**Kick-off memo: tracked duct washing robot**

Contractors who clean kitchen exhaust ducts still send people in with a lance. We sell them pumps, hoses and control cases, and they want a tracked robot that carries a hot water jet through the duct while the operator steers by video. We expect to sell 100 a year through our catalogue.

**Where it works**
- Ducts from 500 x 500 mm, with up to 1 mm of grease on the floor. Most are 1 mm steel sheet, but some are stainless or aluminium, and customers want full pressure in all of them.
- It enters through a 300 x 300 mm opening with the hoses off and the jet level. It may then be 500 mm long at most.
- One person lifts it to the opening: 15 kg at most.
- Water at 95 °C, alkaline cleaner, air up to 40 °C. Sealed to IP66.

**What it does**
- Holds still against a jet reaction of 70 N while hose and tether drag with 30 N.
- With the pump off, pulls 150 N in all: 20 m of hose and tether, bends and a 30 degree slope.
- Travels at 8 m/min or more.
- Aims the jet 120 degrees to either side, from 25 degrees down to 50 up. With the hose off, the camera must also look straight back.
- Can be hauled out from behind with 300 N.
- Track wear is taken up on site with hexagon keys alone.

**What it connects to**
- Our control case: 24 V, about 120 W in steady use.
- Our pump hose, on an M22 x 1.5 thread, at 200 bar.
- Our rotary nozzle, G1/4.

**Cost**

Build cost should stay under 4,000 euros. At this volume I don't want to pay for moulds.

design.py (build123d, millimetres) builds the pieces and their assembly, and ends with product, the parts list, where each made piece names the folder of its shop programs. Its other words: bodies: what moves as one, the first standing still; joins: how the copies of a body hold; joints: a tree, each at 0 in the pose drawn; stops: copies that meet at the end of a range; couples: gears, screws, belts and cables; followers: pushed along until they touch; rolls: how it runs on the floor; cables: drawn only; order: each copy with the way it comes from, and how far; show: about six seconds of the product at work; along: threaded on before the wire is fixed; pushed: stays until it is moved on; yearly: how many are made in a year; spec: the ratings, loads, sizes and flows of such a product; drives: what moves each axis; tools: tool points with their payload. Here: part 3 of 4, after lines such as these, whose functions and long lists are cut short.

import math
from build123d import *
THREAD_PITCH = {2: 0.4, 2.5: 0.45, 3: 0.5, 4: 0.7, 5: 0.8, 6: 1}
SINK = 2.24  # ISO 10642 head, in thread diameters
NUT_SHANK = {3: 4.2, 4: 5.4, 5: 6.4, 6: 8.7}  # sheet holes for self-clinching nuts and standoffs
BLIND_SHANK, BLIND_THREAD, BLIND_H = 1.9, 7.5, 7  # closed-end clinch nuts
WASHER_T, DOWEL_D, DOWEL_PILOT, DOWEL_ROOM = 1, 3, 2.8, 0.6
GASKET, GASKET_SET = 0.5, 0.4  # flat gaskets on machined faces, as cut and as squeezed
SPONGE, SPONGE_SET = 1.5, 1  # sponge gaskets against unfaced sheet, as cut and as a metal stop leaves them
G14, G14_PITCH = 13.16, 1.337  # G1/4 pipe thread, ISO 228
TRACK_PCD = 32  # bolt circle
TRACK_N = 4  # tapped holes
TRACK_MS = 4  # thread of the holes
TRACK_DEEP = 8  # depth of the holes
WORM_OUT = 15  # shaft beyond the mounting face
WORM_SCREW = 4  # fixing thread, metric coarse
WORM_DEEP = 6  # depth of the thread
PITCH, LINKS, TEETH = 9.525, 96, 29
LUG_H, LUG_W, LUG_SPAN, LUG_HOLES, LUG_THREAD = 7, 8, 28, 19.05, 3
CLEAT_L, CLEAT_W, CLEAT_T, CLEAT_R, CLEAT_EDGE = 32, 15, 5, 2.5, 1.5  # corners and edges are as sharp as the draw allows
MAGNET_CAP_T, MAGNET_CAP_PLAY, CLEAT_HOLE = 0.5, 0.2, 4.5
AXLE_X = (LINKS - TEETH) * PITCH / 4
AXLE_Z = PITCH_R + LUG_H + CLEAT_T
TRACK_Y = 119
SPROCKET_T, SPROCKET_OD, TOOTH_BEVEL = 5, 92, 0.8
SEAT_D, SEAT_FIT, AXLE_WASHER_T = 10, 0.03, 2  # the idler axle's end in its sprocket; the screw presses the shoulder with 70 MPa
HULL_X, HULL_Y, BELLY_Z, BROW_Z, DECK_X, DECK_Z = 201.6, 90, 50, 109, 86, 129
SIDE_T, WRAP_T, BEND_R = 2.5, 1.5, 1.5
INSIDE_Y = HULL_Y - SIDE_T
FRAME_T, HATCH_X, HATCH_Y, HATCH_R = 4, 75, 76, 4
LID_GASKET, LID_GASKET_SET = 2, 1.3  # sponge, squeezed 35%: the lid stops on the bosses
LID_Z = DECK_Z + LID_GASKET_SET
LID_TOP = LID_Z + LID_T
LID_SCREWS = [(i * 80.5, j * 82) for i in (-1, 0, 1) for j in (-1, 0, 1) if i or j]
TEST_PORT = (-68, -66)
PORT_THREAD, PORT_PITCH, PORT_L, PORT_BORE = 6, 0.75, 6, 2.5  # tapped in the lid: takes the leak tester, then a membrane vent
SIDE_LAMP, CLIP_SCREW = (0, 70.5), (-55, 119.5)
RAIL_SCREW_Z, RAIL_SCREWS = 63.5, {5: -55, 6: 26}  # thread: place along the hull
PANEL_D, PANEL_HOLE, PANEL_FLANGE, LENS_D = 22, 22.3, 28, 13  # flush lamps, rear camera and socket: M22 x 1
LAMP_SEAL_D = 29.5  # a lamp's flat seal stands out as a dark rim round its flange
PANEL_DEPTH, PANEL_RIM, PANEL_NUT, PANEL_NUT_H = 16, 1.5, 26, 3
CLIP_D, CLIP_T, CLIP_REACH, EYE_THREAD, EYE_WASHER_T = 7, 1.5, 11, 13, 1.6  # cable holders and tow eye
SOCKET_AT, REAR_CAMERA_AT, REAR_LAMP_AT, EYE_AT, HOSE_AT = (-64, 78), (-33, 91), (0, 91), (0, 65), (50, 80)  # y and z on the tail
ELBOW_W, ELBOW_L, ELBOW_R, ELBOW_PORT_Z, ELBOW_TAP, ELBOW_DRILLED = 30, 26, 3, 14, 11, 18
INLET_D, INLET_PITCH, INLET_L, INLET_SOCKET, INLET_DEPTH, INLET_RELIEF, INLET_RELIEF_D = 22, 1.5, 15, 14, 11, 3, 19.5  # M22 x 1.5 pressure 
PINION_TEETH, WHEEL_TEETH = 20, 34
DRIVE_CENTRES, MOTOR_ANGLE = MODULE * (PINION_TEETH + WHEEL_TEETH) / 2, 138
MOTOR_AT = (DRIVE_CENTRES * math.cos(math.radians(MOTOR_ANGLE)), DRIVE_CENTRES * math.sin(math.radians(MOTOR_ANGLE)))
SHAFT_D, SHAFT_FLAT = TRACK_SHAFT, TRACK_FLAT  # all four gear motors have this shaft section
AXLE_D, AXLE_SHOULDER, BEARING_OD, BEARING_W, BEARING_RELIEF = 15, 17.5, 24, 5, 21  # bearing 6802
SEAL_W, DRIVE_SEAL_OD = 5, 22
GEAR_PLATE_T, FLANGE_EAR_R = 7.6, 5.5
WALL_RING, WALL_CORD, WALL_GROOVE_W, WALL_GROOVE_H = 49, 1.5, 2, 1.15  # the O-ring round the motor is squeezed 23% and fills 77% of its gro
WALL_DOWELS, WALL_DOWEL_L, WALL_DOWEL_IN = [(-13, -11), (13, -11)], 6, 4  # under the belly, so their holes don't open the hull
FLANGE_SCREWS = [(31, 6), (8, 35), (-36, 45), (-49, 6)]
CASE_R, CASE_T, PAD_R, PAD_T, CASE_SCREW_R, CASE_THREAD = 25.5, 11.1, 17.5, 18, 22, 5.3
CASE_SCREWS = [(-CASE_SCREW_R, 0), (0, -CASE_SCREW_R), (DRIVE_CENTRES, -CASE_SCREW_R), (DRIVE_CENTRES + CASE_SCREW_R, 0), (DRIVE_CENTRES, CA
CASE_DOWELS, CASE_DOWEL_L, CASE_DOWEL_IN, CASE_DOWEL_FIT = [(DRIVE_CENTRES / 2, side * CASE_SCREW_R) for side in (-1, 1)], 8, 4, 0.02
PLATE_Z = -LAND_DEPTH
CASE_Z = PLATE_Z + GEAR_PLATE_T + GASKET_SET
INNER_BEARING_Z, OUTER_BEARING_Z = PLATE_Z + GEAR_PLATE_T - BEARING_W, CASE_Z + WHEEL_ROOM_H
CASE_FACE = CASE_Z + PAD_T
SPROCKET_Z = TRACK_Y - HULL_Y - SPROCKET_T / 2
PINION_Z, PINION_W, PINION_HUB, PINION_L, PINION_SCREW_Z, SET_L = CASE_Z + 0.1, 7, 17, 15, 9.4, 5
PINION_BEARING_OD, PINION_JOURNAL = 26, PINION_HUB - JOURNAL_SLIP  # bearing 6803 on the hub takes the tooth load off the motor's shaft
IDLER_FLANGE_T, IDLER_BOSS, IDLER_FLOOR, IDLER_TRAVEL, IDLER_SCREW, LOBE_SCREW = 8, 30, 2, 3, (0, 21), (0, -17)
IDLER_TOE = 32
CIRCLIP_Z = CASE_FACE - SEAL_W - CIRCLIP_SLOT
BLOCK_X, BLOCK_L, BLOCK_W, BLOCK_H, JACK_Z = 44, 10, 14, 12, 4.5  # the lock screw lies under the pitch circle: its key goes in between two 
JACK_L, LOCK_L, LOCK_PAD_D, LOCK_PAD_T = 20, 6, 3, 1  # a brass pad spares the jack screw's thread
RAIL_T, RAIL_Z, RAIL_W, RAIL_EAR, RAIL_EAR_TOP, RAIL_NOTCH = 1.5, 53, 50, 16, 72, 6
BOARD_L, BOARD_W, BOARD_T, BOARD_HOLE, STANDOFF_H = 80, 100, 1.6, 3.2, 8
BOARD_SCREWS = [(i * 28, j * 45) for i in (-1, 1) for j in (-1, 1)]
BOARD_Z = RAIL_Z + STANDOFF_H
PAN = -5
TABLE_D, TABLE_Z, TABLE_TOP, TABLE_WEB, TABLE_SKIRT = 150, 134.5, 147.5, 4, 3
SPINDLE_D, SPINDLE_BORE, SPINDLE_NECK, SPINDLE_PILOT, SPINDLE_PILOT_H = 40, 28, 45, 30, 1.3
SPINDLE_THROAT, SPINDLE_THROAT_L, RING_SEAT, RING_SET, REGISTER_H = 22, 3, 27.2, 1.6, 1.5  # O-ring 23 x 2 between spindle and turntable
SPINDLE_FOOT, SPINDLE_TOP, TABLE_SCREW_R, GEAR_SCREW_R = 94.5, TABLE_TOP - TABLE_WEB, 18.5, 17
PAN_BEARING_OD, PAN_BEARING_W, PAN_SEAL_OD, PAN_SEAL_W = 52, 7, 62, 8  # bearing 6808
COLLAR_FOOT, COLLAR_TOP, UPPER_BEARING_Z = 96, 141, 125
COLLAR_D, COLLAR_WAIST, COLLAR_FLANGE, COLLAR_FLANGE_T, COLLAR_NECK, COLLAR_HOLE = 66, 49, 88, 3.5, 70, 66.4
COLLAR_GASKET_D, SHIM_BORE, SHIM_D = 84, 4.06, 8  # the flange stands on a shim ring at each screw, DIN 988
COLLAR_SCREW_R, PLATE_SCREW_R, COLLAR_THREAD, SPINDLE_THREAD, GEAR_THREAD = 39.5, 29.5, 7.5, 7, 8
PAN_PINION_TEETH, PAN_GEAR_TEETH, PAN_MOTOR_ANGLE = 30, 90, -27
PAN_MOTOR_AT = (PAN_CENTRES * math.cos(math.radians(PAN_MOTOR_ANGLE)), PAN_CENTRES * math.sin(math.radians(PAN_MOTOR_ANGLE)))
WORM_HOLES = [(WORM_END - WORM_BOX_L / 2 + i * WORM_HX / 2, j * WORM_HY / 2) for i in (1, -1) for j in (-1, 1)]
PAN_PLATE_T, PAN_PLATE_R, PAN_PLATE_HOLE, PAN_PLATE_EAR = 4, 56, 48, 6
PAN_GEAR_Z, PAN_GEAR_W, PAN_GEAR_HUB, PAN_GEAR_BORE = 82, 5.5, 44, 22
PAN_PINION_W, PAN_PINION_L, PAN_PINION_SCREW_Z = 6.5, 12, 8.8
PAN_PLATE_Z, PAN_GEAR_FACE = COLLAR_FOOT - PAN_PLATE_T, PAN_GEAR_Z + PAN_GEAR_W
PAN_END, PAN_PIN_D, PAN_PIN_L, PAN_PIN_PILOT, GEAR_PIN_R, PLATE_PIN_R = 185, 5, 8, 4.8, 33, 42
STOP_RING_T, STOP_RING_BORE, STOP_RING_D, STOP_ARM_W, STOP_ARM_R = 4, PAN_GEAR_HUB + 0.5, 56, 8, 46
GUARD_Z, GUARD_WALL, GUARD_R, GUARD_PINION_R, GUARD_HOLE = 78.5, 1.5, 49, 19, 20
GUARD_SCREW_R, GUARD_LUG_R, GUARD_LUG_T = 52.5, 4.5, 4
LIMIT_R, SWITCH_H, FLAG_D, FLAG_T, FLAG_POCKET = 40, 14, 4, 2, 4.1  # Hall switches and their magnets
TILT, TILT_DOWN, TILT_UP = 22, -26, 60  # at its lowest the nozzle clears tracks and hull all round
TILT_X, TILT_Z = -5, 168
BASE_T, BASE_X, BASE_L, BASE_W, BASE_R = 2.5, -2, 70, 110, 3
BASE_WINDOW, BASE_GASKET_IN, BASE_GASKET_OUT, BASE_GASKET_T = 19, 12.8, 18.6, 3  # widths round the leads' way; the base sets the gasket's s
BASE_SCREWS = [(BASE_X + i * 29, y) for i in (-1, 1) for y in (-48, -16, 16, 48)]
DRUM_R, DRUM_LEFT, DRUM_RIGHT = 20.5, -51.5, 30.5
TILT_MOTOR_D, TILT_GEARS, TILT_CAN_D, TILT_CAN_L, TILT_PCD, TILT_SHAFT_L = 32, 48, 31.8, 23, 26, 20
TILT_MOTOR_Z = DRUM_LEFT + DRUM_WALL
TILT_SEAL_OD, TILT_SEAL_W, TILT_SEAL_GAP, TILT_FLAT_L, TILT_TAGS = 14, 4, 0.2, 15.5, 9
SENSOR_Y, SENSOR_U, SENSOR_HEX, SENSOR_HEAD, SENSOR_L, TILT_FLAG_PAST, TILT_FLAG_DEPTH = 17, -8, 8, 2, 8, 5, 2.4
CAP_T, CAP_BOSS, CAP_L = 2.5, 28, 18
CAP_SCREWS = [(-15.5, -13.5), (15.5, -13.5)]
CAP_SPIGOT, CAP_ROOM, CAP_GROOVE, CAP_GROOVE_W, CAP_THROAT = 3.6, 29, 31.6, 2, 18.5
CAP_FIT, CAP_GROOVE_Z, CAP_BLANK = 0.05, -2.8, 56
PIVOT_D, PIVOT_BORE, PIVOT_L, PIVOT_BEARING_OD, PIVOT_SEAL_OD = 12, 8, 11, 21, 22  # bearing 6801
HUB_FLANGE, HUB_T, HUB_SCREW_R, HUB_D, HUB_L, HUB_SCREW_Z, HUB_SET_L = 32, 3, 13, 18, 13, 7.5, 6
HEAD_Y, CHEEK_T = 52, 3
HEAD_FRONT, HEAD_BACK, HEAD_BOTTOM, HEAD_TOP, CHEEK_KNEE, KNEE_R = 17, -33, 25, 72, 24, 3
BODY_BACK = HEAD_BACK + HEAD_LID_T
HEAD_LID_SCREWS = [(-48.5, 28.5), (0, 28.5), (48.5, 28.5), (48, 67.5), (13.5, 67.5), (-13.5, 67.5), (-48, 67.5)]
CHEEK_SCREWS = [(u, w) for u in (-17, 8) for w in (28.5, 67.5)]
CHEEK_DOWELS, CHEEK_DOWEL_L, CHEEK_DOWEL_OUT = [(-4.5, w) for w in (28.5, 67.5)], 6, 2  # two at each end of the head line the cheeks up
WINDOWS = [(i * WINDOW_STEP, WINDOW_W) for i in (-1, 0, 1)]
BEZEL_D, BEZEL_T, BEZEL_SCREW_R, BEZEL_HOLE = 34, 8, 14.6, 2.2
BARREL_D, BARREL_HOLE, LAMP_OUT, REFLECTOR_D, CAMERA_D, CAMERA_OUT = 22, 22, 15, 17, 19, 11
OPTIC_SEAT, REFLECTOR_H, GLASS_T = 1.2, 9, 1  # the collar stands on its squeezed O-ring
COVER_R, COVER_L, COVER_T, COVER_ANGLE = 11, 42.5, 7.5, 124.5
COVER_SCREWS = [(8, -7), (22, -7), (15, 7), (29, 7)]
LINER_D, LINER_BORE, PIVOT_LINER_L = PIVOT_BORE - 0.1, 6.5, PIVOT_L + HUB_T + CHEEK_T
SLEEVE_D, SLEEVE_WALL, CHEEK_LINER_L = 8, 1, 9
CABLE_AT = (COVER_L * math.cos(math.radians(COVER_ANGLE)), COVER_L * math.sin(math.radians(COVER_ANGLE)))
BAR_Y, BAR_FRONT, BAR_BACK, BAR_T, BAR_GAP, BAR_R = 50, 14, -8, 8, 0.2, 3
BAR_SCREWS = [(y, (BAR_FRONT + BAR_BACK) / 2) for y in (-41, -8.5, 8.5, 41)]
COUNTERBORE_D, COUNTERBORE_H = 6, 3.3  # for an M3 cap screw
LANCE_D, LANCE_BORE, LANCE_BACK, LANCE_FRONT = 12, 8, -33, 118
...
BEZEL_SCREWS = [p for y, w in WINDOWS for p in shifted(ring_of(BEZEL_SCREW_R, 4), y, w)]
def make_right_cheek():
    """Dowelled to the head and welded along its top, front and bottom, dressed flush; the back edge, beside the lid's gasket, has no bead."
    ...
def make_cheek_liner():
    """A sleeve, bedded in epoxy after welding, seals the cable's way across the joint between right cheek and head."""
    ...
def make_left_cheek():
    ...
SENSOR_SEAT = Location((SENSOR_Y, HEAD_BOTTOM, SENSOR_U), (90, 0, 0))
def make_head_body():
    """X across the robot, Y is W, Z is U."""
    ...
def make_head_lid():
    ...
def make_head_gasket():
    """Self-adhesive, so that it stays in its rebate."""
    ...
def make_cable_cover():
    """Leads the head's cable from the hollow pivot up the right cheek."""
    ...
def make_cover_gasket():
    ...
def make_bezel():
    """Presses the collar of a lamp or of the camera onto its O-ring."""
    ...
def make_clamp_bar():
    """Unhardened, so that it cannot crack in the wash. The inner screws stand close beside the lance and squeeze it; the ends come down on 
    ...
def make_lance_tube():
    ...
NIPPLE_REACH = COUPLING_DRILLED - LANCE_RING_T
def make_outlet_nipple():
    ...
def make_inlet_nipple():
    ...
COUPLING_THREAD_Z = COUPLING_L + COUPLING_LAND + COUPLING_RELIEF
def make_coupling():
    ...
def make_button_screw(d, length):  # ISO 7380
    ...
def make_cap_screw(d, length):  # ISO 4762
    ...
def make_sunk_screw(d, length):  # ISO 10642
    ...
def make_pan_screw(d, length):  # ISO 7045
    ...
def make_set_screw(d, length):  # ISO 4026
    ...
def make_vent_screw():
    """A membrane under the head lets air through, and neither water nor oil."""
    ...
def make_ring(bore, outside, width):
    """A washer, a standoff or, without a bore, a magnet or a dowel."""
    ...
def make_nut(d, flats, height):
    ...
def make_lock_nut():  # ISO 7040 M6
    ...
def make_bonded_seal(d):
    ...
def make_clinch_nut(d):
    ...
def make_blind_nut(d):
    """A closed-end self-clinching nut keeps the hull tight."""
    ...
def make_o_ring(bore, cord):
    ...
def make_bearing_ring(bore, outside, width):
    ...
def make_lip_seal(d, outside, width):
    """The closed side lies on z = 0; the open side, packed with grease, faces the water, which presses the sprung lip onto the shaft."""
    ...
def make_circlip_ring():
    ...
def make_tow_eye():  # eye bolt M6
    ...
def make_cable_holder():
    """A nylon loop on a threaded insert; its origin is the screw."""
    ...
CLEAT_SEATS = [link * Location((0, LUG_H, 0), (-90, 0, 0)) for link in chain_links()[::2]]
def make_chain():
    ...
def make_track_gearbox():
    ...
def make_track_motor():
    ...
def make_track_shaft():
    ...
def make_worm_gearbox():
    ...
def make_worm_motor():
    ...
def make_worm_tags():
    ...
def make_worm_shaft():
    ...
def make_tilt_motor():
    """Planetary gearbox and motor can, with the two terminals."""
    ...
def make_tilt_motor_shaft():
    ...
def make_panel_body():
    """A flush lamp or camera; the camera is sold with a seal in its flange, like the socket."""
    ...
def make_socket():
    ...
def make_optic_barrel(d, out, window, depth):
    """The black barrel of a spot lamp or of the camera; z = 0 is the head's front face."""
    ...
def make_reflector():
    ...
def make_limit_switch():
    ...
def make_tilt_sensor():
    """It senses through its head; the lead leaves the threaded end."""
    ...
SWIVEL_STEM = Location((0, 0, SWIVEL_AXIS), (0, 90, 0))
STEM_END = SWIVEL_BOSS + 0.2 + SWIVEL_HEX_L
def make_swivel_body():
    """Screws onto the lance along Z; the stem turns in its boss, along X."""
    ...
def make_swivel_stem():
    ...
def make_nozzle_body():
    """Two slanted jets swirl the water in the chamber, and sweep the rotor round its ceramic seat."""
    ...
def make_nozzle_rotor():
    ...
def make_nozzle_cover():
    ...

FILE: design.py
# ================================================================ where each copy lies
FLIP = Rot(180, 0, 0)
SIDES = [Rot(0, 0, 0), Rot(0, 0, 180)]  # right, left: the chassis repeats when turned half round
WALLS = [side * Location(Plane.XZ.offset(HULL_Y)) for side in SIDES]
DRIVES = [wall * Pos(AXLE_X, AXLE_Z) for wall in WALLS]
IDLERS = [wall * Pos(-AXLE_X, AXLE_Z) for wall in WALLS]
TRACKS = [wall * Pos(0, AXLE_Z, TRACK_Y - HULL_Y) for wall in WALLS]
TAIL = Location(Plane((-HULL_X, 0, 0), x_dir=(0, -1, 0), z_dir=(-1, 0, 0)))
TURRET = Rot(0, 0, PAN)
AXIS = TURRET * Pos(TILT_X, 0, TILT_Z) * Location(Plane.XZ)
CHEEK = AXIS * Rot(0, 0, TILT)
HEAD = CHEEK * Rot(0, 90, 0)
LANCE = HEAD * Pos(0, HEAD_TOP, 0)
COVER = CHEEK * Pos(0, 0, HEAD_Y + CHEEK_T) * Rot(0, 0, COVER_ANGLE)
HUB = CHEEK * Pos(0, 0, -HEAD_Y - CHEEK_T) * FLIP
SWIVEL = LANCE * Pos(0, 0, SWIVEL_U) * Rot(0, 0, SWIVEL_ROLL) * FLIP


def meshed(line, wheel_angle, wheel_teeth, pinion_teeth):
    return line + 180 + 180 / pinion_teeth - (wheel_angle - line) * wheel_teeth / pinion_teeth


def at(frames, z=0, points=((0, 0),), turn=Location()):
    return [frame * Pos(x, y, z) * turn for frame in (frames if isinstance(frames, list) else [frames]) for x, y in points]


FLOOR = Location()
SPROCKET_TURN = Rot(0, 0, 90 - 180 / TEETH)
PINIONS = at(DRIVES, 0, [MOTOR_AT], Rot(0, 0, meshed(MOTOR_ANGLE, 90 - 180 / TEETH, WHEEL_TEETH, PINION_TEETH)))
CASES = at(DRIVES, CASE_Z, turn=Rot(0, 0, MOTOR_ANGLE))
PAN_SHAFT = Pos(*PAN_MOTOR_AT, COLLAR_FOOT) * Rot(0, 0, meshed(PAN_MOTOR_ANGLE, PAN, PAN_GEAR_TEETH, PAN_PINION_TEETH)) * FLIP
TRACK_MOTORS = at(DRIVES, PLATE_Z, [MOTOR_AT], Rot(0, 0, MOTOR_ANGLE))
PAN_MOTORS = at(FLOOR, COLLAR_FOOT, [PAN_MOTOR_AT], Rot(0, 0, -90) * FLIP)
CLEATS = [track * seat for track in TRACKS for seat in CLEAT_SEATS]
REAR_LAMP, REAR_CAMERA, SOCKET, EYE, HOSE = at(TAIL, 0, [(-y, z) for y, z in (REAR_LAMP_AT, REAR_CAMERA_AT, SOCKET_AT, EYE_AT, HOSE_AT)])
LAMP_HOLES = at(WALLS, 0, [SIDE_LAMP]) + [REAR_LAMP]
LAMPS = at(LAMP_HOLES, GASKET_SET)
HEAD_LAMPS, CAMERA = at(HEAD, HEAD_FRONT, WINDOWS[::2]), at(HEAD, HEAD_FRONT, WINDOWS[1:2])
RADIAL, ON_FLAT = Rot(0, 90, 0), SHAFT_FLAT - SHAFT_D / 2
SQUEEZE, SPONGE_SQUEEZE = (GASKET_SET - GASKET) / 2, (SPONGE_SET - SPONGE) / 2
AXLE_BEARINGS = [place for drive, idler in zip(DRIVES, IDLERS) for place in
                 (drive * Pos(0, 0, INNER_BEARING_Z), drive * Pos(0, 0, OUTER_BEARING_Z), idler * Pos(0, 0, IDLER_FLOOR), idler * Pos(0, 0, CIRCLIP_Z - BEARING_W))]
PINION_BEARINGS = at(PINIONS, PINION_Z + PINION_L - BEARING_W)
CHEEK_DOWEL_Z = HEAD_Y + CHEEK_DOWEL_OUT - CHEEK_DOWEL_L
PAN_BEARINGS = [Pos(0, 0, COLLAR_FOOT), Pos(0, 0, UPPER_BEARING_Z)]
AXLE_ENDS = [place * Pos(0, 0, SPROCKET_Z + SPROCKET_T) for pair in zip(DRIVES, IDLERS) for place in pair]

PLACES = {
    "Hull wrap": [FLOOR],
    "Side plate": at(WALLS, -SIDE_T),
    "Deck frame": at(FLOOR, DECK_Z - FRAME_T),
    "Lid boss": at(FLOOR, DECK_Z - FRAME_T, LID_SCREWS),
    "Tension block": at(IDLERS, 0, [(BLOCK_X, 0)]),
    "Wall nut": at(WALLS, -SIDE_T, SIDE_NUTS, FLIP),
    "Lid gasket": at(FLOOR, DECK_Z + (LID_GASKET_SET - LID_GASKET) / 2),
    "Lid": at(FLOOR, LID_Z),
    "Lid screw": at(FLOOR, LID_TOP, LID_SCREWS),
    "Lid nut": at(FLOOR, LID_Z, ring_of(COLLAR_SCREW_R, 4), FLIP),
    "Port seal": at(FLOOR, LID_TOP, [TEST_PORT]),
    "Port screw": at(FLOOR, LID_TOP + WASHER_T, [TEST_PORT]),
    "Flush lamp": LAMPS,
    "Flush lamp lens": LAMPS,
    "Flush lamp seal": at(LAMP_HOLES, SQUEEZE),
    "Rear camera": [REAR_CAMERA],
    "Rear camera lens": [REAR_CAMERA],
    "Tether socket": [SOCKET],

    "Panel nut": at(LAMP_HOLES[:2], -SIDE_T, turn=FLIP) + at([REAR_LAMP, REAR_CAMERA, SOCKET], -WRAP_T, turn=FLIP),
    "Tow eye seal": [EYE],
    "Tow eye": at(EYE, WASHER_T),
    "Tow eye washer": at(EYE, -WRAP_T, turn=FLIP),
    "Tow eye nut": at(EYE, -WRAP_T - EYE_WASHER_T, turn=FLIP),
    "Hose elbow": [HOSE],
    "Cable holder": at(WALLS, -SIDE_T, [CLIP_SCREW], FLIP * Rot(0, 0, -90)),
    "Side seal": at(WALLS, 0, [CLIP_SCREW, (RAIL_SCREWS[5], RAIL_SCREW_Z)]),
    "Side screw": at(WALLS, WASHER_T, [CLIP_SCREW, (RAIL_SCREWS[5], RAIL_SCREW_Z)]),
    "Large rail seal": at(WALLS, 0, [(RAIL_SCREWS[6], RAIL_SCREW_Z)]),
    "Large rail screw": at(WALLS, WASHER_T, [(RAIL_SCREWS[6], RAIL_SCREW_Z)]),
    "Board rail": at(SIDES, RAIL_Z, [(0, -INSIDE_Y)]),
    "Rail nut": at(WALLS, -SIDE_T - RAIL_T, [(RAIL_SCREWS[5], RAIL_SCREW_Z)], FLIP),
    "Large rail nut": at(WALLS, -SIDE_T - RAIL_T, [(RAIL_SCREWS[6], RAIL_SCREW_Z)], FLIP),
    "Standoff": at(SIDES, RAIL_Z, [p for p in BOARD_SCREWS if p[1] < 0]),
    "Hull board": at(FLOOR, BOARD_Z),
    "Board screw": at(FLOOR, BOARD_Z + BOARD_T, BOARD_SCREWS),

    "Wall O-ring": at(DRIVES, PLATE_Z + WALL_GROOVE_H / 2, [MOTOR_AT]),
    "Wall dowel": at(DRIVES, PLATE_Z + WALL_DOWEL_IN - WALL_DOWEL_L, WALL_DOWELS),
    "Gear plate": at(DRIVES, PLATE_Z),
    "Flange screw": at(DRIVES, PLATE_Z + GEAR_PLATE_T, FLANGE_SCREWS),
    "Track gearbox": TRACK_MOTORS,
    "Track motor": TRACK_MOTORS,
    "Track motor shaft": at(PINIONS, PLATE_Z),
    "Track motor screw": at(DRIVES, PLATE_Z + GEAR_PLATE_T, MOTOR_SCREWS),
    "Drive pinion": at(PINIONS, PINION_Z),
    "Pinion set screw": at(PINIONS, PINION_Z + PINION_SCREW_Z, [(ON_FLAT + SET_L, 0)], RADIAL) + at(PAN_SHAFT, WORM_OUT - PAN_PINION_SCREW_Z, [(ON_FLAT + SET_L, 0)], RADIAL),
    "Drive axle": at(DRIVES, turn=SPROCKET_TURN),
    "Axle bearing inner": AXLE_BEARINGS,
    "Axle bearing outer": AXLE_BEARINGS,
    "Pinion bearing inner": PINION_BEARINGS,
    "Pinion bearing outer": PINION_BEARINGS,
    "Case dowel": at(DRIVES, PLATE_Z + GEAR_PLATE_T - CASE_DOWEL_IN, PLATE_DOWELS),
    "Case gasket": at(CASES, SQUEEZE - GASKET_SET),
    "Gear case": CASES,
    "Case screw": at(CASES, CASE_T, CASE_SCREWS),
    "Drive seal": at(DRIVES, CASE_FACE - SEAL_W),
    "Drive sprocket": at(DRIVES, SPROCKET_Z, turn=SPROCKET_TURN),
    "Idler housing": IDLERS,
    "Idler axle": IDLERS,
    "Circlip": at(IDLERS, CIRCLIP_Z),
    "Idler seal": at(IDLERS, CASE_FACE - SEAL_W),
    "Idler washer": [place for idler in IDLERS for place in at(idler, IDLER_FLANGE_T, [IDLER_SCREW]) + at(idler, -SIDE_T, [LOBE_SCREW], FLIP)],
    "Idler clamp screw": at(IDLERS, IDLER_FLANGE_T + WASHER_T, [IDLER_SCREW]),
    "Idler lobe screw": at(IDLERS, -SIDE_T - WASHER_T, [LOBE_SCREW], FLIP),
    "Jack screw": at(IDLERS, JACK_Z, [(IDLER_TOE + JACK_L, 0)], RADIAL),
    "Lock pad": at(IDLERS, JACK_Z + 2.5, [(BLOCK_X, 0)]),
    "Lock screw": at(IDLERS, JACK_Z + 2.5 + LOCK_PAD_T + LOCK_L, [(BLOCK_X, 0)]),
    "Idler sprocket": at(IDLERS, SPROCKET_Z, turn=Rot(0, 0, 90)),
    "Axle washer": AXLE_ENDS,
    "Axle screw": at(AXLE_ENDS, AXLE_WASHER_T),
    "Chain": TRACKS,
    "Cleat": CLEATS,
    "Cleat magnet": at(CLEATS, MAGNET_CAP_T),
    "Magnet cap": CLEATS,
    "Cleat screw": at(CLEATS, CLEAT_T, CLEAT_SCREWS),

    "Collar gasket": at(FLOOR, LID_TOP + SPONGE_SQUEEZE),
    "Collar shim": at(FLOOR, LID_TOP, ring_of(COLLAR_SCREW_R, 4)),
    "Pan collar": [FLOOR],
    "Collar screw": at(FLOOR, FLANGE_Z + COLLAR_FLANGE_T, ring_of(COLLAR_SCREW_R, 4)),
    "Pan bearing inner": PAN_BEARINGS,
    "Pan bearing outer": PAN_BEARINGS,
    "Pan seal": at(FLOOR, COLLAR_TOP - PAN_SEAL_W),
    "Spindle": [TURRET],
    "Pan plate": at(FLOOR, PAN_PLATE_Z),
    "Pan plate screw": at(FLOOR, PAN_PLATE_Z, ring_of(PLATE_SCREW_R, 4), FLIP),
    "Pan gearbox": PAN_MOTORS,
    "Pan motor": PAN_MOTORS,
    "Pan motor tags": PAN_MOTORS,
    "Pan motor shaft": [PAN_SHAFT],
    "Pan motor screw": at(FLOOR, PAN_PLATE_Z, WORM_SCREWS, FLIP),
    "Pan pinion": at(PAN_SHAFT, WORM_OUT, turn=FLIP),
    "Pan gear": [TURRET],
    "Pan gear screw": at(TURRET, PAN_GEAR_Z + COUNTERBORE_H, ring_of(GEAR_SCREW_R, 4), FLIP),
    "Stop ring": at(TURRET, PAN_GEAR_FACE),
    "Pan stop pin": at(TURRET, PAN_GEAR_FACE + STOP_RING_T - PAN_PIN_L, [(GEAR_PIN_R, 0)]) + at(FLOOR, COLLAR_FOOT - PAN_PIN_L, PLATE_PINS),
    "Gear guard": at(FLOOR, GUARD_Z),
    "Guard screw": at(FLOOR, PAN_PLATE_Z - GUARD_LUG_T, GUARD_SCREWS, FLIP),
    "Limit magnet": at(TURRET, PAN_GEAR_FACE - FLAG_T, PAN_FLAGS) + at([AXIS * flag for flag in TILT_FLAGS], -TILT_FLAG_DEPTH),
    "Limit switch": at(FLOOR, COLLAR_FOOT, LIMITS),
    "Spindle O-ring": at(TURRET, RING_Z + RING_SET / 2),
    "Turntable": [TURRET],
    "Turntable screw": at(TURRET, TABLE_TOP, TABLE_SCREWS),

    "Turret base": at(TURRET, TABLE_TOP),
    "Base gasket": at(TURRET, TABLE_TOP + (BASE_T - BASE_GASKET_T) / 2),
    "Base screw": at(TURRET, TABLE_TOP + BASE_T, BASE_SCREWS),
    "Housing screw": at(TURRET, TABLE_TOP, BASE_FEET, FLIP),
    "Tilt housing": [AXIS],
    "Tilt motor": at(AXIS, TILT_MOTOR_Z, turn=FLIP),
    "Tilt motor shaft": at(CHEEK, TILT_MOTOR_Z, turn=FLIP),
    "Tilt motor screw": at(AXIS, DRUM_LEFT, ring_of(TILT_PCD / 2, 4), FLIP),
    "Tilt motor seal": at(AXIS, TILT_MOTOR_Z - TILT_SEAL_GAP, turn=FLIP),
    "Tilt cap": at(AXIS, DRUM_RIGHT),
    "Cap O-ring": at(AXIS, DRUM_RIGHT + CAP_GROOVE_Z + CAP_GROOVE_W / 2),
    "Cap screw": at(AXIS, DRUM_RIGHT + CAP_T, CAP_SCREWS),
    "Pivot bearing inner": at(AXIS, DRUM_RIGHT + CAP_BEARING_Z),
    "Pivot bearing outer": at(AXIS, DRUM_RIGHT + CAP_BEARING_Z),
    "Pivot seal": at(AXIS, DRUM_RIGHT + CAP_L - SEAL_W),

    "Hollow pivot": at(CHEEK, HEAD_Y),
    "Pivot liner": at(CHEEK, HEAD_Y + CHEEK_T - PIVOT_LINER_L),
    "Cheek liner": at(CHEEK, HEAD_Y + CHEEK_T - CHEEK_LINER_L, [CABLE_AT]),
    "Right cheek": at(CHEEK, HEAD_Y),
    "Left cheek": at(CHEEK, -HEAD_Y - CHEEK_T),
    "Cheek bush": at(CHEEK, -HEAD_Y - CHEEK_T),
    "Cheek dowel": at(CHEEK, CHEEK_DOWEL_Z, CHEEK_DOWELS) + at(CHEEK, -CHEEK_DOWEL_Z, CHEEK_DOWELS, FLIP),
    "Cheek screw": at(CHEEK, -HEAD_Y - CHEEK_T, CHEEK_SCREWS, FLIP),
    "Tilt hub": [HUB],
    "Hub screw": at(HUB, HUB_T, HUB_SCREWS),
    "Hub set screw": at(HUB, HUB_SCREW_Z, [(ON_FLAT + HUB_SET_L, 0)], RADIAL),
    "Cover gasket": at(COVER, SPONGE_SQUEEZE),
    "Cable cover": [COVER],
    "Cover screw": at(COVER, COVER_T, COVER_SCREWS),
    "Head body": [HEAD],
    "Tilt sensor seal": [HEAD * SENSOR_SEAT],
    "Tilt sensor": at(HEAD * SENSOR_SEAT, WASHER_T),
    "Head gasket": at(HEAD, BODY_BACK + SPONGE_SET - SPONGE),
    "Head lid": at(HEAD, HEAD_BACK),
    "Head lid screw": at(HEAD, HEAD_BACK, HEAD_LID_SCREWS, FLIP),
    "Spot lamp": HEAD_LAMPS,
    "Spot lamp reflector": at(HEAD_LAMPS, LAMP_OUT - GLASS_T - REFLECTOR_H),
    "Spot lamp glass": at(HEAD_LAMPS, LAMP_OUT - GLASS_T),
    "Camera": CAMERA,
    "Camera lens": at(CAMERA, CAMERA_OUT - PANEL_RIM),
    "Window O-ring": at(HEAD, HEAD_FRONT + OPTIC_SEAT / 2, WINDOWS),
    "Bezel": at(HEAD, HEAD_FRONT, WINDOWS),
    "Bezel screw": at(HEAD, HEAD_FRONT + BEZEL_T, BEZEL_SCREWS),
    "Clamp bar": [HEAD * Pos(0, HEAD_TOP + BAR_GAP, 0)],
    "Clamp screw": [HEAD * Location((y, HEAD_TOP + BAR_GAP + BAR_T - COUNTERBORE_H, u), (-90, 0, 0)) for y, u in BAR_SCREWS],
    "Lance tube": at(LANCE, LANCE_BACK),
    "Inlet nipple": at(LANCE, LANCE_BACK, turn=FLIP),
    "Outlet nipple": at(LANCE, LANCE_FRONT),
    "Lance ring": at(LANCE, COUPLING_U + NIPPLE_REACH) + at(SWIVEL, NIPPLE_REACH),
    "Swivel body": [SWIVEL],
    "Swivel stem": [SWIVEL * SWIVEL_STEM],
    "Coupling": at(LANCE, COUPLING_U),
    "Nozzle ring": at(LANCE, COUPLING_U + COUPLING_L),
    "Nozzle body": at(LANCE, NOZZLE_U),
    "Nozzle cover": at(LANCE, NOZZLE_U),
    "Nozzle rotor": at(LANCE, NOZZLE_U),
}


def placed(name, piece):
    return [place * piece for place in PLACES[name]]


if __name__ == "__main__":
    assembly = Compound(children=[
        *placed("Hull wrap", make_hull_wrap()),  # Hull wrap
        *placed("Side plate", make_side_plate()),  # Side plate
        *placed("Deck frame", make_deck_frame()),  # Deck frame
        *placed("Lid boss", make_lid_boss()),  # Lid boss
        *placed("Tension block", make_tension_block()),  # Tension block
        *placed("Wall nut", make_blind_nut(5)),  # Wall nut
        *placed("Lid gasket", make_lid_gasket()),  # Lid gasket
        *placed("Lid", make_lid()),  # Lid
        *placed("Lid screw", make_button_screw(4, 8)),  # Lid screw
        *placed("Lid nut", make_blind_nut(4)),  # Lid nut
        *placed("Port seal", make_bonded_seal(6)),  # Port seal
        *placed("Port screw", make_vent_screw()),  # Port screw
        *placed("Flush lamp", make_panel_body()),  # Flush lamp
        *placed("Flush lamp lens", make_ring(0, LENS_D, PANEL_RIM)),  # Flush lamp lens
        *placed("Flush lamp seal", make_ring(PANEL_D, LAMP_SEAL_D, GASKET)),  # Flush lamp seal
        *placed("Rear camera", make_panel_body()),  # Rear camera
        *placed("Rear camera lens", make_ring(0, LENS_D, PANEL_RIM)),  # Rear camera lens
        *placed("Tether socket", make_socket()),  # Tether socket
        *placed("Panel nut", make_nut(PANEL_D, PANEL_NUT, PANEL_NUT_H)),  # Panel nut
        *placed("Tow eye seal", make_bonded_seal(6)),  # Tow eye seal
        *placed("Tow eye", make_tow_eye()),  # Tow eye
        *placed("Tow eye washer", make_ring(6.4, 18, EYE_WASHER_T)),  # Tow eye washer
        *placed("Tow eye nut", make_lock_nut()),  # Tow eye nut
        *placed("Hose elbow", make_hose_elbow()),  # Hose elbow
        *placed("Cable holder", make_cable_holder()),  # Cable holder
        *placed("Side seal", make_bonded_seal(5)),  # Side seal
        *placed("Side screw", make_button_screw(5, 8)),  # Side screw
        *placed("Large rail seal", make_bonded_seal(6)),  # Large rail seal
        *placed("Large rail screw", make_pan_screw(6, 10)),  # Large rail screw
        *placed("Board rail", make_board_rail()),  # Board rail
        *placed("Rail nut", make_clinch_nut(5)),  # Rail nut
        *placed("Large rail nut", make_clinch_nut(6)),  # Large rail nut
        *placed("Standoff", make_ring(3, NUT_SHANK[3], STANDOFF_H)),  # Standoff
        *placed("Hull board", make_hull_board()),  # Hull board
        *placed("Board screw", make_pan_screw(3, 6)),  # Board screw
        *placed("Wall O-ring", make_o_ring(WALL_RING, WALL_CORD)),  # Wall O-ring
        *placed("Wall dowel", make_ring(0, DOWEL_D, WALL_DOWEL_L)),  # Wall dowel
        *placed("Gear plate", make_gear_plate()),  # Gear plate
        *placed("Flange screw", make_button_screw(5, 14)),  # Flange screw
        *placed("Track gearbox", make_track_gearbox()),  # Track gearbox
        *placed("Track motor", make_track_motor()),  # Track motor
        *placed("Track motor shaft", make_track_shaft()),  # Track motor shaft
        *placed("Track motor screw", make_sunk_screw(4, 14)),  # Track motor screw
        *placed("Drive pinion", make_drive_pinion()),  # Drive pinion
        *placed("Pinion set screw", make_set_screw(4, SET_L)),  # Pinion set screw
        *placed("Drive axle", make_drive_axle()),  # Drive axle
        *placed("Axle bearing inner", make_bearing_ring(AXLE_D, 17.9, BEARING_W)),  # Axle bearing inner
        *placed("Axle bearing outer", make_bearing_ring(18.1, BEARING_OD, BEARING_W)),  # Axle bearing outer
        *placed("Pinion bearing inner", make_bearing_ring(PINION_HUB, 19.9, BEARING_W)),  # Pinion bearing inner
        *placed("Pinion bearing outer", make_bearing_ring(20.1, PINION_BEARING_OD, BEARING_W)),  # Pinion bearing outer
        *placed("Case dowel", make_ring(0, DOWEL_D, CASE_DOWEL_L)),  # Case dowel
        *placed("Case gasket", make_case_gasket()),  # Case gasket
        *placed("Gear case", make_gear_case()),  # Gear case
        *placed("Case screw", make_cap_screw(3, 16)),  # Case screw
        *placed("Drive seal", make_lip_seal(AXLE_D, DRIVE_SEAL_OD, SEAL_W)),  # Drive seal
        *placed("Drive sprocket", make_drive_sprocket()),  # Drive sprocket
        *placed("Idler housing", make_idler_housing()),  # Idler housing
        *placed("Idler axle", make_idler_axle()),  # Idler axle
        *placed("Circlip", make_circlip_ring()),  # Circlip
        *placed("Idler seal", make_lip_seal(AXLE_D, BEARING_OD, SEAL_W)),  # Idler seal
        *placed("Idler washer", make_ring(5.3, 10, WASHER_T)),  # Idler washer
        *placed("Idler clamp screw", make_button_screw(5, 16)),  # Idler clamp screw
        *placed("Idler lobe screw", make_button_screw(5, 10)),  # Idler lobe screw
        *placed("Jack screw", make_set_screw(5, JACK_L)),  # Jack screw
        *placed("Lock pad", make_ring(0, LOCK_PAD_D, LOCK_PAD_T)),  # Lock pad
        *placed("Lock screw", make_cap_screw(4, LOCK_L)),  # Lock screw
        *placed("Idler sprocket", make_idler_sprocket()),  # Idler sprocket
        *placed("Axle washer", make_ring(5.3, 15, AXLE_WASHER_T)),  # Axle washer
        *placed("Axle screw", make_cap_screw(5, 10)),  # Axle screw
        *placed("Chain", make_chain()),  # Chain
        *placed("Cleat", make_cleat()),  # Cleat
        *placed("Cleat magnet", make_cleat_magnet()),  # Cleat magnet
        *placed("Magnet cap", make_magnet_cap()),  # Magnet cap
        *placed("Cleat screw", make_sunk_screw(3, 8)),  # Cleat screw
        *placed("Collar gasket", make_collar_gasket()),  # Collar gasket
        *placed("Collar shim", make_ring(SHIM_BORE, SHIM_D, SPONGE_SET)),  # Collar shim
        *placed("Pan collar", make_pan_collar()),  # Pan collar
        *placed("Collar screw", make_cap_screw(4, 10)),  # Collar screw
        *placed("Pan bearing inner", make_bearing_ring(SPINDLE_D, 44.2, PAN_BEARING_W)),  # Pan bearing inner
        *placed("Pan bearing outer", make_bearing_ring(44.4, PAN_BEARING_OD, PAN_BEARING_W)),  # Pan bearing outer
        *placed("Pan seal", make_lip_seal(SPINDLE_NECK, PAN_SEAL_OD, PAN_SEAL_W)),  # Pan seal
        *placed("Spindle", make_spindle()),  # Spindle
        *placed("Pan plate", make_pan_plate()),  # Pan plate
        *placed("Pan plate screw", make_sunk_screw(3, 10)),  # Pan plate screw
        *placed("Pan gearbox", make_worm_gearbox()),  # Pan gearbox
        *placed("Pan motor", make_worm_motor()),  # Pan motor
        *placed("Pan motor tags", make_worm_tags()),  # Pan motor tags
        *placed("Pan motor shaft", make_worm_shaft()),  # Pan motor shaft
        *placed("Pan motor screw", make_sunk_screw(4, 8)),  # Pan motor screw
        *placed("Pan pinion", make_pan_pinion()),  # Pan pinion
        *placed("Pan gear", make_pan_gear()),  # Pan gear
        *placed("Pan gear screw", make_cap_screw(3, 16)),  # Pan gear screw
        *placed("Stop ring", make_stop_ring()),  # Stop ring
        *placed("Pan stop pin", make_ring(0, PAN_PIN_D, PAN_PIN_L)),  # Pan stop pin
        *placed("Gear guard", make_gear_guard()),  # Gear guard
        *placed("Guard screw", make_cap_screw(3, 8)),  # Guard screw
        *placed("Limit magnet", make_ring(0, FLAG_D, FLAG_T)),  # Limit magnet
        *placed("Limit switch", make_limit_switch()),  # Limit switch
        *placed("Spindle O-ring", make_o_ring(23, 2)),  # Spindle O-ring
        *placed("Turntable", make_turntable()),  # Turntable
        *placed("Turntable screw", make_sunk_screw(4, 10)),  # Turntable screw
        *placed("Turret base", make_turret_base()),  # Turret base
        *placed("Base gasket", make_base_gasket()),  # Base gasket
        *placed("Base screw", make_button_screw(4, 8)),  # Base screw
        *placed("Housing screw", make_sunk_screw(3, 6)),  # Housing screw
        *placed("Tilt housing", make_tilt_housing()),  # Tilt housing
        *placed("Tilt motor", make_tilt_motor()),  # Tilt motor
        *placed("Tilt motor shaft", make_tilt_motor_shaft()),  # Tilt motor shaft
        *placed("Tilt motor screw", make_sunk_screw(3, 8)),  # Tilt motor screw
        *placed("Tilt motor seal", make_lip_seal(SHAFT_D, TILT_SEAL_OD, TILT_SEAL_W)),  # Tilt motor seal
        *placed("Tilt cap", make_tilt_cap()),  # Tilt cap
        *placed("Cap O-ring", make_o_ring(31, 1.5)),  # Cap O-ring
        *placed("Cap screw", make_button_screw(3, 8)),  # Cap screw
        *placed("Pivot bearing inner", make_bearing_ring(PIVOT_D, 14.9, BEARING_W)),  # Pivot bearing inner
        *placed("Pivot bearing outer", make_bearing_ring(15.1, PIVOT_BEARING_OD, BEARING_W)),  # Pivot bearing outer
        *placed("Pivot seal", make_lip_seal(PIVOT_D, PIVOT_SEAL_OD, SEAL_W)),  # Pivot seal
        *placed("Hollow pivot", make_hollow_pivot()),  # Hollow pivot
        *placed("Pivot liner", make_ring(LINER_BORE, LINER_D, PIVOT_LINER_L)),  # Pivot liner
        *placed("Cheek liner", make_cheek_liner()),  # Cheek liner
        *placed("Right cheek", make_right_cheek()),  # Right cheek
        *placed("Left cheek", make_left_cheek()),  # Left cheek
        *placed("Cheek bush", make_cheek_bush()),  # Cheek bush
        *placed("Cheek dowel", make_ring(0, DOWEL_D, CHEEK_DOWEL_L)),  # Cheek dowel
        *placed("Cheek screw", make_button_screw(3, 6)),  # Cheek screw
        *placed("Tilt hub", make_tilt_hub()),  # Tilt hub
        *placed("Hub screw", make_cap_screw(3, 6)),  # Hub screw
        *placed("Hub set screw", make_set_screw(5, HUB_SET_L)),  # Hub set screw
        *placed("Cover gasket", make_cover_gasket()),  # Cover gasket
        *placed("Cable cover", make_cable_cover()),  # Cable cover
        *placed("Cover screw", make_sunk_screw(2.5, 10)),  # Cover screw
        *placed("Head body", make_head_body()),  # Head body
        *placed("Tilt sensor seal", make_bonded_seal(5)),  # Tilt sensor seal
        *placed("Tilt sensor", make_tilt_sensor()),  # Tilt sensor
        *placed("Head gasket", make_head_gasket()),  # Head gasket
        *placed("Head lid", make_head_lid()),  # Head lid
        *placed("Head lid screw", make_button_screw(3, 6)),  # Head lid screw
        *placed("Spot lamp", make_optic_barrel(BARREL_D, LAMP_OUT, REFLECTOR_D, REFLECTOR_H + GLASS_T)),  # Spot lamp
        *placed("Spot lamp reflector", make_reflector()),  # Spot lamp reflector
        *placed("Spot lamp glass", make_ring(0, REFLECTOR_D, GLASS_T)),  # Spot lamp glass
        *placed("Camera", make_optic_barrel(CAMERA_D, CAMERA_OUT, LENS_D, PANEL_RIM)),  # Camera
        *placed("Camera lens", make_ring(0, LENS_D, PANEL_RIM)),  # Camera lens
        *placed("Window O-ring", make_o_ring(21.5, 1.5)),  # Window O-ring
        *placed("Bezel", make_bezel()),  # Bezel
        *placed("Bezel screw", make_pan_screw(2, 12)),  # Bezel screw
        *placed("Clamp bar", make_clamp_bar()),  # Clamp bar
        *placed("Clamp screw", make_cap_screw(3, 10)),  # Clamp screw
        *placed("Lance tube", make_lance_tube()),  # Lance tube
        *placed("Inlet nipple", make_inlet_nipple()),  # Inlet nipple

        *placed("Outlet nipple", make_outlet_nipple()),  # Outlet nipple
        *placed("Lance ring", make_ring(8, 11.5, LANCE_RING_T)),  # Lance ring
        *placed("Swivel body", make_swivel_body()),  # Swivel body
        *placed("Swivel stem", make_swivel_stem()),  # Swivel stem
        *placed("Coupling", make_coupling()),  # Coupling
        *placed("Nozzle ring", make_ring(14, 18, NOZZLE_RING_T)),  # Nozzle ring
        *placed("Nozzle body", make_nozzle_body()),  # Nozzle body
        *placed("Nozzle cover", make_nozzle_cover()),  # Nozzle cover
        *placed("Nozzle rotor", make_nozzle_rotor()),  # Nozzle rotor
    ])


# ================================================================ product
def copies(*names, side=None):
    """The names of all copies of these pieces, or of those on one side (0 right, 1 left)."""
    found = []
    for name in names:
        every = [f"{name}-{k + 1}" for k in range(len(PLACES[name]))]
        found += every if side is None else every[side * len(every) // 2:(side + 1) * len(every) // 2]
    return found


def place_of(copy):
    name, _, number = copy.rpartition("-")
    return PLACES[name][int(number) - 1]


def point(frame, *local):
    return [round(v, 3) for v in (frame * Pos(*local)).position]


def heading(frame, *local):
    return [round(v, 6) + 0.0 for v in ((frame * Pos(*(local or (0, 0, 1)))).position - frame.position).normalized()]


def put(names, way=1, travel=80):
    """Steps that bring each copy in along its own axis: from its +z side, or with way = -1 from the other."""
    steps = {}
    for copy in copies(names) if isinstance(names, str) else names:
        steps.setdefault(tuple(round(v, 4) + 0.0 for v in heading(place_of(copy), 0, 0, way)), []).append(copy)
    return [{"put": group, "from": list(direction), "travel": travel} for direction, group in steps.items()]


def bring(names, direction, travel=150):
    return {"put": names, "from": direction, "travel": travel}


def through_hatch(names, *moves):
    return {"put": names, "path": [*moves, [0, 0, 150]]}


def group(name, first, *steps):
    return {"group": name, "steps": [{"put": [first]}, *steps]}


def thread(d, start, end, male=False, pitch=None):
    return {"male": male, "d": d, "pitch": pitch or THREAD_PITCH[d], "from": list(start), "to": list(end)}


def tapped_face(d, points, depth):
    return [thread(d, (x, y, 0), (x, y, -depth)) for x, y in points]


def made(name, material="stainless steel 304", finish="stainless steel", **more):
    return {name: {"folder": name.lower().replace(" ", "_"), "material": material, "finish": finish, **more}}


def unit(name, material, finish, grams, threads=None):
    return {"bought": name, "material": material, "finish": finish, "grams": grams, **({"threads": threads} if threads else {})}


STANDARD = {
    "ISO7380 M3x6": ["Cheek screw", "Head lid screw"], "ISO7380 M3x8": ["Cap screw"], "ISO7380 M4x8": ["Lid screw", "Base screw"],
    "ISO7380 M5x8": ["Side screw"], "ISO7380 M5x10": ["Idler lobe screw"], "ISO4762 M5x10": ["Axle screw"], "ISO7380 M5x14": ["Flange screw"],
    "ISO7380 M5x16": ["Idler clamp screw"], "ISO4762 M3x8": ["Guard screw"],
    "ISO4762 M3x6": ["Hub screw"], "ISO4762 M3x10": ["Clamp screw"], "ISO4762 M3x16": ["Case screw", "Pan gear screw"], "ISO4762 M4x6": ["Lock screw"], "ISO4762 M4x10": ["Collar screw"],
    "ISO10642 M2.5x10": ["Cover screw"], "ISO10642 M3x6": ["Housing screw"], "ISO10642 M3x8": ["Cleat screw"], "ISO10642 M3x10": ["Pan plate screw"],
    "ISO10642 M4x8": ["Pan motor screw"], "ISO10642 M4x10": ["Turntable screw"], "ISO10642 M4x14": ["Track motor screw"],
    "ISO7045 M2x12": ["Bezel screw"], "ISO7045 M3x6": ["Board screw"], "ISO7045 M6x10": ["Large rail screw"],
    "ISO4026 M4x5": ["Pinion set screw"], "ISO4026 M5x6": ["Hub set screw"], "ISO4026 M5x20": ["Jack screw"],
    "ISO7040 M6": ["Tow eye nut"], "ISO7089 M5": ["Idler washer"], "ISO2338 5x8": ["Pan stop pin"], "ISO2338 3x6": ["Cheek dowel", "Wall dowel"], "ISO2338 3x8": ["Case dowel"],
    "CLINCH M5": ["Rail nut"], "CLINCH M6": ["Large rail nut"], "STANDOFF M3x8": ["Standoff"],
    "BEARING 6802": ["Axle bearing inner", "Axle bearing outer"], "BEARING 6803": ["Pinion bearing inner", "Pinion bearing outer"],
    "BEARING 6801": ["Pivot bearing inner", "Pivot bearing outer"],
}
TRACK_UNIT = "planetary gear motor 42 mm, 24 V, 60 rpm, 5 N m"
PAN_UNIT = "worm gear motor 24 V 30 rpm, 1.8 N m, 58 x 40, shaft 8 mm"
TILT_UNIT = "planetary gear motor 32 mm, high torque, 24 V, 1300:1 in four stages, 3.5 rpm, 8 N m, 12 N m peak, 0.4 A, hardened shaft on two ball bearings"
PAN_BEARING = "stainless ball bearing S6808-2RS, 40 x 52 x 7"
FLUSH_LAMP = "flush LED lamp 24 V 1 W, M22, IP67"
SPOT_LAMP = "LED spot lamp 24 V 3 W, 22 mm, IP67, 85 C"
HEAD_CAMERA = "video camera 12 V 1 W, 520 lines, 22 mm, IP67, 85 C"  # the hot lance warms the head
TAIL_CAMERA = "flush video camera 12 V 1 W, M22, IP67"
NOZZLE = "rotary turbo nozzle G1/4, 250 bar, 100 C, 15 L/min"
SWIVEL_UNIT = "swivel elbow G1/4 female, stainless, 350 bar, 120 C"
PANEL_THREAD = [thread(PANEL_D, (0, 0, -PANEL_DEPTH), (0, 0, 0), True, 1)]
ALUMINIUM = dict(material="aluminium 6061-T6", finish="nickel")
RUBBER = dict(material="rubber FKM", finish="black rubber")
FOAM = dict(material="foam", finish="black rubber")  # closed-cell FKM sponge

PIECES = {
    **{k: v for name in ("Hull wrap", "Side plate", "Deck frame", "Lid boss", "Tension block", "Lid", "Drive sprocket", "Idler sprocket", "Idler axle", "Cleat", "Spindle", "Turntable", "Turret base",
                         "Tilt housing", "Tilt cap", "Hollow pivot", "Right cheek", "Left cheek", "Cable cover", "Head body", "Head lid", "Bezel",
                         "Stop ring", "Clamp bar", "Lance tube") for k, v in made(name).items()},
    **made("Case gasket", **RUBBER),
    **made("Collar gasket", **FOAM),
    **made("Base gasket", **RUBBER),
    **{k: v for name in ("Cover gasket", "Head gasket") for k, v in made(name, **FOAM).items()},
    **{k: v for name in ("Gear plate", "Gear case", "Idler housing", "Pan collar") for k, v in made(name, **ALUMINIUM).items()},
    **made("Board rail", "aluminium 5052-H32", "aluminium"),
    **made("Pan plate", "aluminium 6061-T6", "aluminium"),
    **made("Pan gear", "aluminium 7075-T6", "aluminium"),
    **made("Lid gasket", **FOAM),
    **{k: v for name in ("Drive axle", "Tilt hub") for k, v in made(name, "stainless steel 420").items()},
    **made("Drive pinion", "alloy steel 42CrMo4", "blackened steel"),
    **made("Pan pinion", "alloy steel 42CrMo4", "blackened steel"),
    **made("Hull board", "FR4", "green plastic"),
    **made("Magnet cap", "stainless steel 430"),
    **made("Cheek liner", "phenolic laminate", "brown plastic"),
    **made("Cheek bush", "phosphor bronze", "bronze"),
    **made("Gear guard", "PA12", "white plastic"),
    **{k: v for name, neck in (("Inlet nipple", INLET_NECK), ("Outlet nipple", OUTLET_NECK))
       for k, v in made(name, threads=[thread(G14, (0, 0, neck), (0, 0, neck + PIPE_THREAD_L), True, G14_PITCH)]).items()},
    **made("Hose elbow", threads=[thread(INLET_D, (0, 0, INLET_THREAD_Z), (0, 0, INLET_END), True, INLET_PITCH),
                                  thread(G14, point(ELBOW_PORT, 0, 0, 0), point(ELBOW_PORT, 0, 0, -ELBOW_TAP), False, G14_PITCH)]),
    **made("Coupling", "brass C360", "brass", threads=[thread(G14, (0, 0, 0), (0, 0, COUPLING_TAP), False, G14_PITCH),
                                                        thread(G14, (0, 0, COUPLING_THREAD_Z), (0, 0, COUPLING_END), True, G14_PITCH)]),
    **{name: {"bought": size, "material": "stainless steel", "finish": "stainless steel"} for size, names in STANDARD.items() for name in names},
    "Wall O-ring": {"bought": "ORING 49x1.5", **RUBBER},
    "Spindle O-ring": {"bought": "ORING 23x2", **RUBBER},
    "Cap O-ring": {"bought": "ORING 31x1.5", **RUBBER},
    "Window O-ring": {"bought": "ORING 21.5x1.5", **RUBBER},
    "Cleat magnet": unit("block magnet 30 x 13 x 4 with two countersunk holes, NdFeB N42SH, 150 C, nickel plated", "NdFeB", "nickel", 10.9),
    "Limit magnet": {"bought": "MAGNET 4x2"},
    "Wall nut": unit("blind self-clinching nut M5, hardened stainless", "stainless steel", "stainless steel", 2.8, [thread(5, (0, 0, -BLIND_SHANK), (0, 0, BLIND_THREAD - BLIND_SHANK))]),
    "Lid nut": unit("blind self-clinching nut M4, hardened stainless", "stainless steel", "stainless steel", 2.3, [thread(4, (0, 0, -BLIND_SHANK), (0, 0, BLIND_THREAD - BLIND_SHANK))]),
    **{name: unit("bonded seal M6, 6.7 x 11 x 1, stainless", "stainless steel", "stainless steel", 0.35) for name in ("Port seal", "Tow eye seal", "Large rail seal")},
    "Port screw": unit("membrane vent screw M6 x 0.75, button head, stainless, oil-repellent, IP68", "stainless steel", "stainless steel", 2.5, [thread(PORT_THREAD, (0, 0, -PORT_L), (0, 0, 0), True, PORT_PITCH)]),
    **{name: unit("bonded seal M5, 5.7 x 10 x 1, stainless", "stainless steel", "stainless steel", 0.3) for name in ("Side seal", "Tilt sensor seal")},
    "Tilt motor screw": unit("countersunk sealing screw M3 x 8, stainless, FKM O-ring under the head", "stainless steel", "stainless steel", 0.55, [thread(3, (0, 0, -8), (0, 0, (1 - SINK) * 3 / 2), True)]),
    "Lance ring": unit("flat sealing ring DIN 7603 8 x 11.5 x 1, copper", "copper", "copper", 0.48),
    "Nozzle ring": unit("flat sealing ring DIN 7603 14 x 18 x 1.5, copper", "copper", "copper", 1.35),
    "Axle washer": unit("heavy washer DIN 7349 M5, 15 x 2, stainless", "stainless steel", "stainless steel", 2.4),
    "Tow eye washer": unit("large washer ISO7093 M6, 18 x 1.6, stainless", "stainless steel", "stainless steel", 2.8),
    "Collar shim": unit("shim ring 4 x 8 x 1, stainless, DIN 988", "stainless steel", "stainless steel", 0.3),
    "Lock pad": unit("brass thread protector 3 x 1", "brass", "brass", 0.06),
    "Circlip": unit("bore snap ring SB 24, 1.75 x 1.2, without lugs, groove 25 x 1.3", "spring steel", "blackened spring steel", 1.1) | {"flexible": True},
    "Tow eye": unit("eye bolt M6, 75 kg, stainless A2", "stainless steel", "stainless steel", 45, [thread(6, (0, 0, -EYE_THREAD), (0, 0, 0), True)]),
    "Pivot liner": unit("nylon cable bush 8 x 6.5 x 17", "PA6", "white plastic", 0.35),
    "Swivel body": unit(SWIVEL_UNIT, "stainless steel", "stainless steel", 90, [thread(G14, (0, 0, 0), (0, 0, COUPLING_TAP), pitch=G14_PITCH)]),
    "Swivel stem": unit(SWIVEL_UNIT, "stainless steel", "stainless steel", 30, [thread(G14, (0, 0, STEM_END), (0, 0, STEM_END - SWIVEL_TAP), pitch=G14_PITCH)]),
    "Cable holder": unit("nylon cable holder 7 mm with M5 insert", "PA6", "black plastic", 2, [thread(5, (0, 0, 0), (0, 0, CLIP_D))]),
    "Chain": unit("roller chain 06B-1, 96 pitches, stainless, tapped K1 lugs on every outer link", "stainless steel", "stainless steel", 480,
                  [thread(3, point(seat, x, y, 0), point(seat, x, y, -LUG_THREAD)) for seat in CLEAT_SEATS for x, y in CLEAT_SCREWS]),
    "Drive seal": unit("rotary shaft seal 15 x 22 x 5, type AS, FKM, stainless spring", grams=2, **RUBBER),
    "Idler seal": unit("rotary shaft seal 15 x 24 x 5, type AS, FKM, stainless spring", grams=2.5, **RUBBER),
    "Pan seal": unit("rotary shaft seal 45 x 62 x 8, type AS, FKM, stainless spring", grams=25, **RUBBER),
    "Pivot seal": unit("rotary shaft seal 12 x 22 x 5, type AS, FKM, stainless spring", grams=3, **RUBBER),
    "Tilt motor seal": unit("rotary shaft seal 8 x 14 x 4, type AS, FKM, stainless spring", grams=1, **RUBBER),
    "Pan bearing inner": unit(PAN_BEARING, "stainless steel 440C", "stainless steel", 14),
    "Pan bearing outer": unit(PAN_BEARING, "stainless steel 440C", "stainless steel", 18),
    "Track gearbox": unit(TRACK_UNIT, "steel and zinc", "steel", 350, tapped_face(TRACK_MS, ring_of(TRACK_PCD / 2, TRACK_N), TRACK_DEEP)),
    "Track motor": unit(TRACK_UNIT, "zinc steel", "grey zinc steel", 340),
    "Track motor shaft": unit(TRACK_UNIT, "steel C45", "steel", 11.8),
    "Pan gearbox": unit(PAN_UNIT, "zinc alloy", "zinc alloy", 230, tapped_face(WORM_SCREW, WORM_HOLES, WORM_DEEP)),
    "Pan motor": unit(PAN_UNIT, "nickel steel", "nickel", 160),
    "Pan motor tags": unit(PAN_UNIT, "brass", "brass", 0.22),
    "Pan motor shaft": unit(PAN_UNIT, "steel", "steel", 18.7),
    "Tilt motor": unit(TILT_UNIT, "steel", "grey zinc steel", 290, tapped_face(3, ring_of(TILT_PCD / 2, 4), 6)),
    "Tilt motor shaft": unit(TILT_UNIT, "stainless steel 420, hardened", "stainless steel", 11),
    "Limit switch": unit("Hall limit switch 12 V, M5, open collector", "brass", "nickel", 4, [thread(5, (0, 0, -PAN_PLATE_T), (0, 0, 0), True)]),
    "Tilt sensor": unit("linear Hall sensor 12 V, output 0 to 10 V, M5 with hexagon head, stainless, IP68", "stainless steel", "stainless steel", 2, [thread(5, (0, 0, -SENSOR_L), (0, 0, 0), True)]),
    "Flush lamp": unit(FLUSH_LAMP, "stainless steel", "stainless steel", 22, PANEL_THREAD),
    "Flush lamp lens": unit(FLUSH_LAMP, "glass", "#5fbfb4 plastic", 0.5),
    "Flush lamp seal": unit(FLUSH_LAMP, grams=0.3, **RUBBER),
    "Rear camera": unit(TAIL_CAMERA, "stainless steel", "stainless steel", 25, PANEL_THREAD),
    "Rear camera lens": unit(TAIL_CAMERA, "glass", "#14121c plastic", 0.5),
    "Tether socket": unit("sealed panel socket M22, 19 pins, 30 V 5 A, keyed, IP68", "PA6-GF30", "black plastic", 18, PANEL_THREAD),
    "Panel nut": unit("panel nut M22 x 1, 26 across flats", "brass", "nickel", 5, [thread(PANEL_D, (0, 0, 0), (0, 0, PANEL_NUT_H), pitch=1)]),
    "Spot lamp": unit(SPOT_LAMP, "aluminium", "black paint", 24),
    "Spot lamp reflector": unit(SPOT_LAMP, "aluminium", "chrome", 2),
    "Spot lamp glass": unit(SPOT_LAMP, "glass", "clear", 0.6),
    "Camera": unit(HEAD_CAMERA, "aluminium", "black paint", 25),
    "Camera lens": unit(HEAD_CAMERA, "glass", "#14121c plastic", 0.5),
    "Nozzle body": unit(NOZZLE, "brass", "brass", 210, [thread(G14, (0, 0, 0), (0, 0, 12), pitch=G14_PITCH)]),
    "Nozzle cover": unit(NOZZLE, "PA6", "#262628 plastic", 36),
    "Nozzle rotor": unit(NOZZLE, "ceramic", "white plastic", 5),
}

BODIES, JOINS, JOINTS, COUPLES, DRIVEN, ORDER = {"hull": ["Hull wrap-1"]}, [], [], [], [], []


def hinge(name, parent, frame, axis, members, **more):
    BODIES[name] = members
    JOINTS.append({"name": name, "type": "hinge", "on": parent, "moves": name, "at": point(frame, 0, 0, 0), "axis": axis, **more})


def join(names, to, how):
    JOINS.extend([copy, to, how] for copy in names)


# Every screw is set with medium threadlocker, which the joins don't list
# The hull is TIG welded all round, from outside; each screw in it ends blind or has a seal under its head.
OUT = [[0, -1, 0], [0, 1, 0]]
IN = OUT[::-1]
ABOVE, BELOW = [0, 0, 1], [0, 0, -1]
ORDER.append({"put": ["Hull wrap-1"]})
for k in (0, 1):
    plate = f"Side plate-{k + 1}"
    join(["Hull wrap-1", "Deck frame-1", f"Tension block-{k + 1}"], plate, "weld")
    join(copies("Wall nut", side=k), plate, "press")
    ORDER += [group(f"side {k + 1}", plate, *put([f"Tension block-{k + 1}"]), *put(copies("Wall nut", side=k))), bring([f"@side {k + 1}"], OUT[k])]
join(["Deck frame-1", "Hose elbow-1"], "Hull wrap-1", "weld")
join(copies("Lid boss"), "Deck frame-1", "weld")
ORDER += [group("deck", "Deck frame-1", *put("Lid boss", -1)), bring(["@deck"], ABOVE), *put("Hose elbow")]

# Fittings in the walls and the board on its rails
ORDER += [*put(["Flush lamp-3", "Flush lamp lens-3", "Flush lamp seal-3"]), *put(copies("Rear camera", "Rear camera lens")), *put("Tether socket"), *put("Tow eye seal"), *put("Tow eye")]
ORDER += [through_hatch([nut], [HULL_X - 44, 0, 0], [0, -place_of(nut).position.Y / 2 + 1, 0]) for nut in ("Tow eye washer-1", "Tow eye nut-1", *copies("Panel nut")[2:])]
for k, n in enumerate((1, 2)):
    inward = [40 * v for v in IN[k]]
    rail, inserts = f"Board rail-{n}", copies("Rail nut", "Large rail nut", "Standoff", side=k)
    join(inserts, rail, "press")
    ORDER += [*put([f"Flush lamp-{n}", f"Flush lamp lens-{n}", f"Flush lamp seal-{n}"]), through_hatch([f"Panel nut-{n}"], inward),
              group(f"rail {n}", rail, *put(inserts[:2]), *put(inserts[2:], -1)), through_hatch([f"@rail {n}"], inward),
              through_hatch([f"Cable holder-{n}"], inward), *put(copies("Side seal", "Large rail seal", side=k)), *put(copies("Side screw", "Large rail screw", side=k))]
ORDER += [*put("Hull board", travel=120), *put("Board screw", travel=120)]
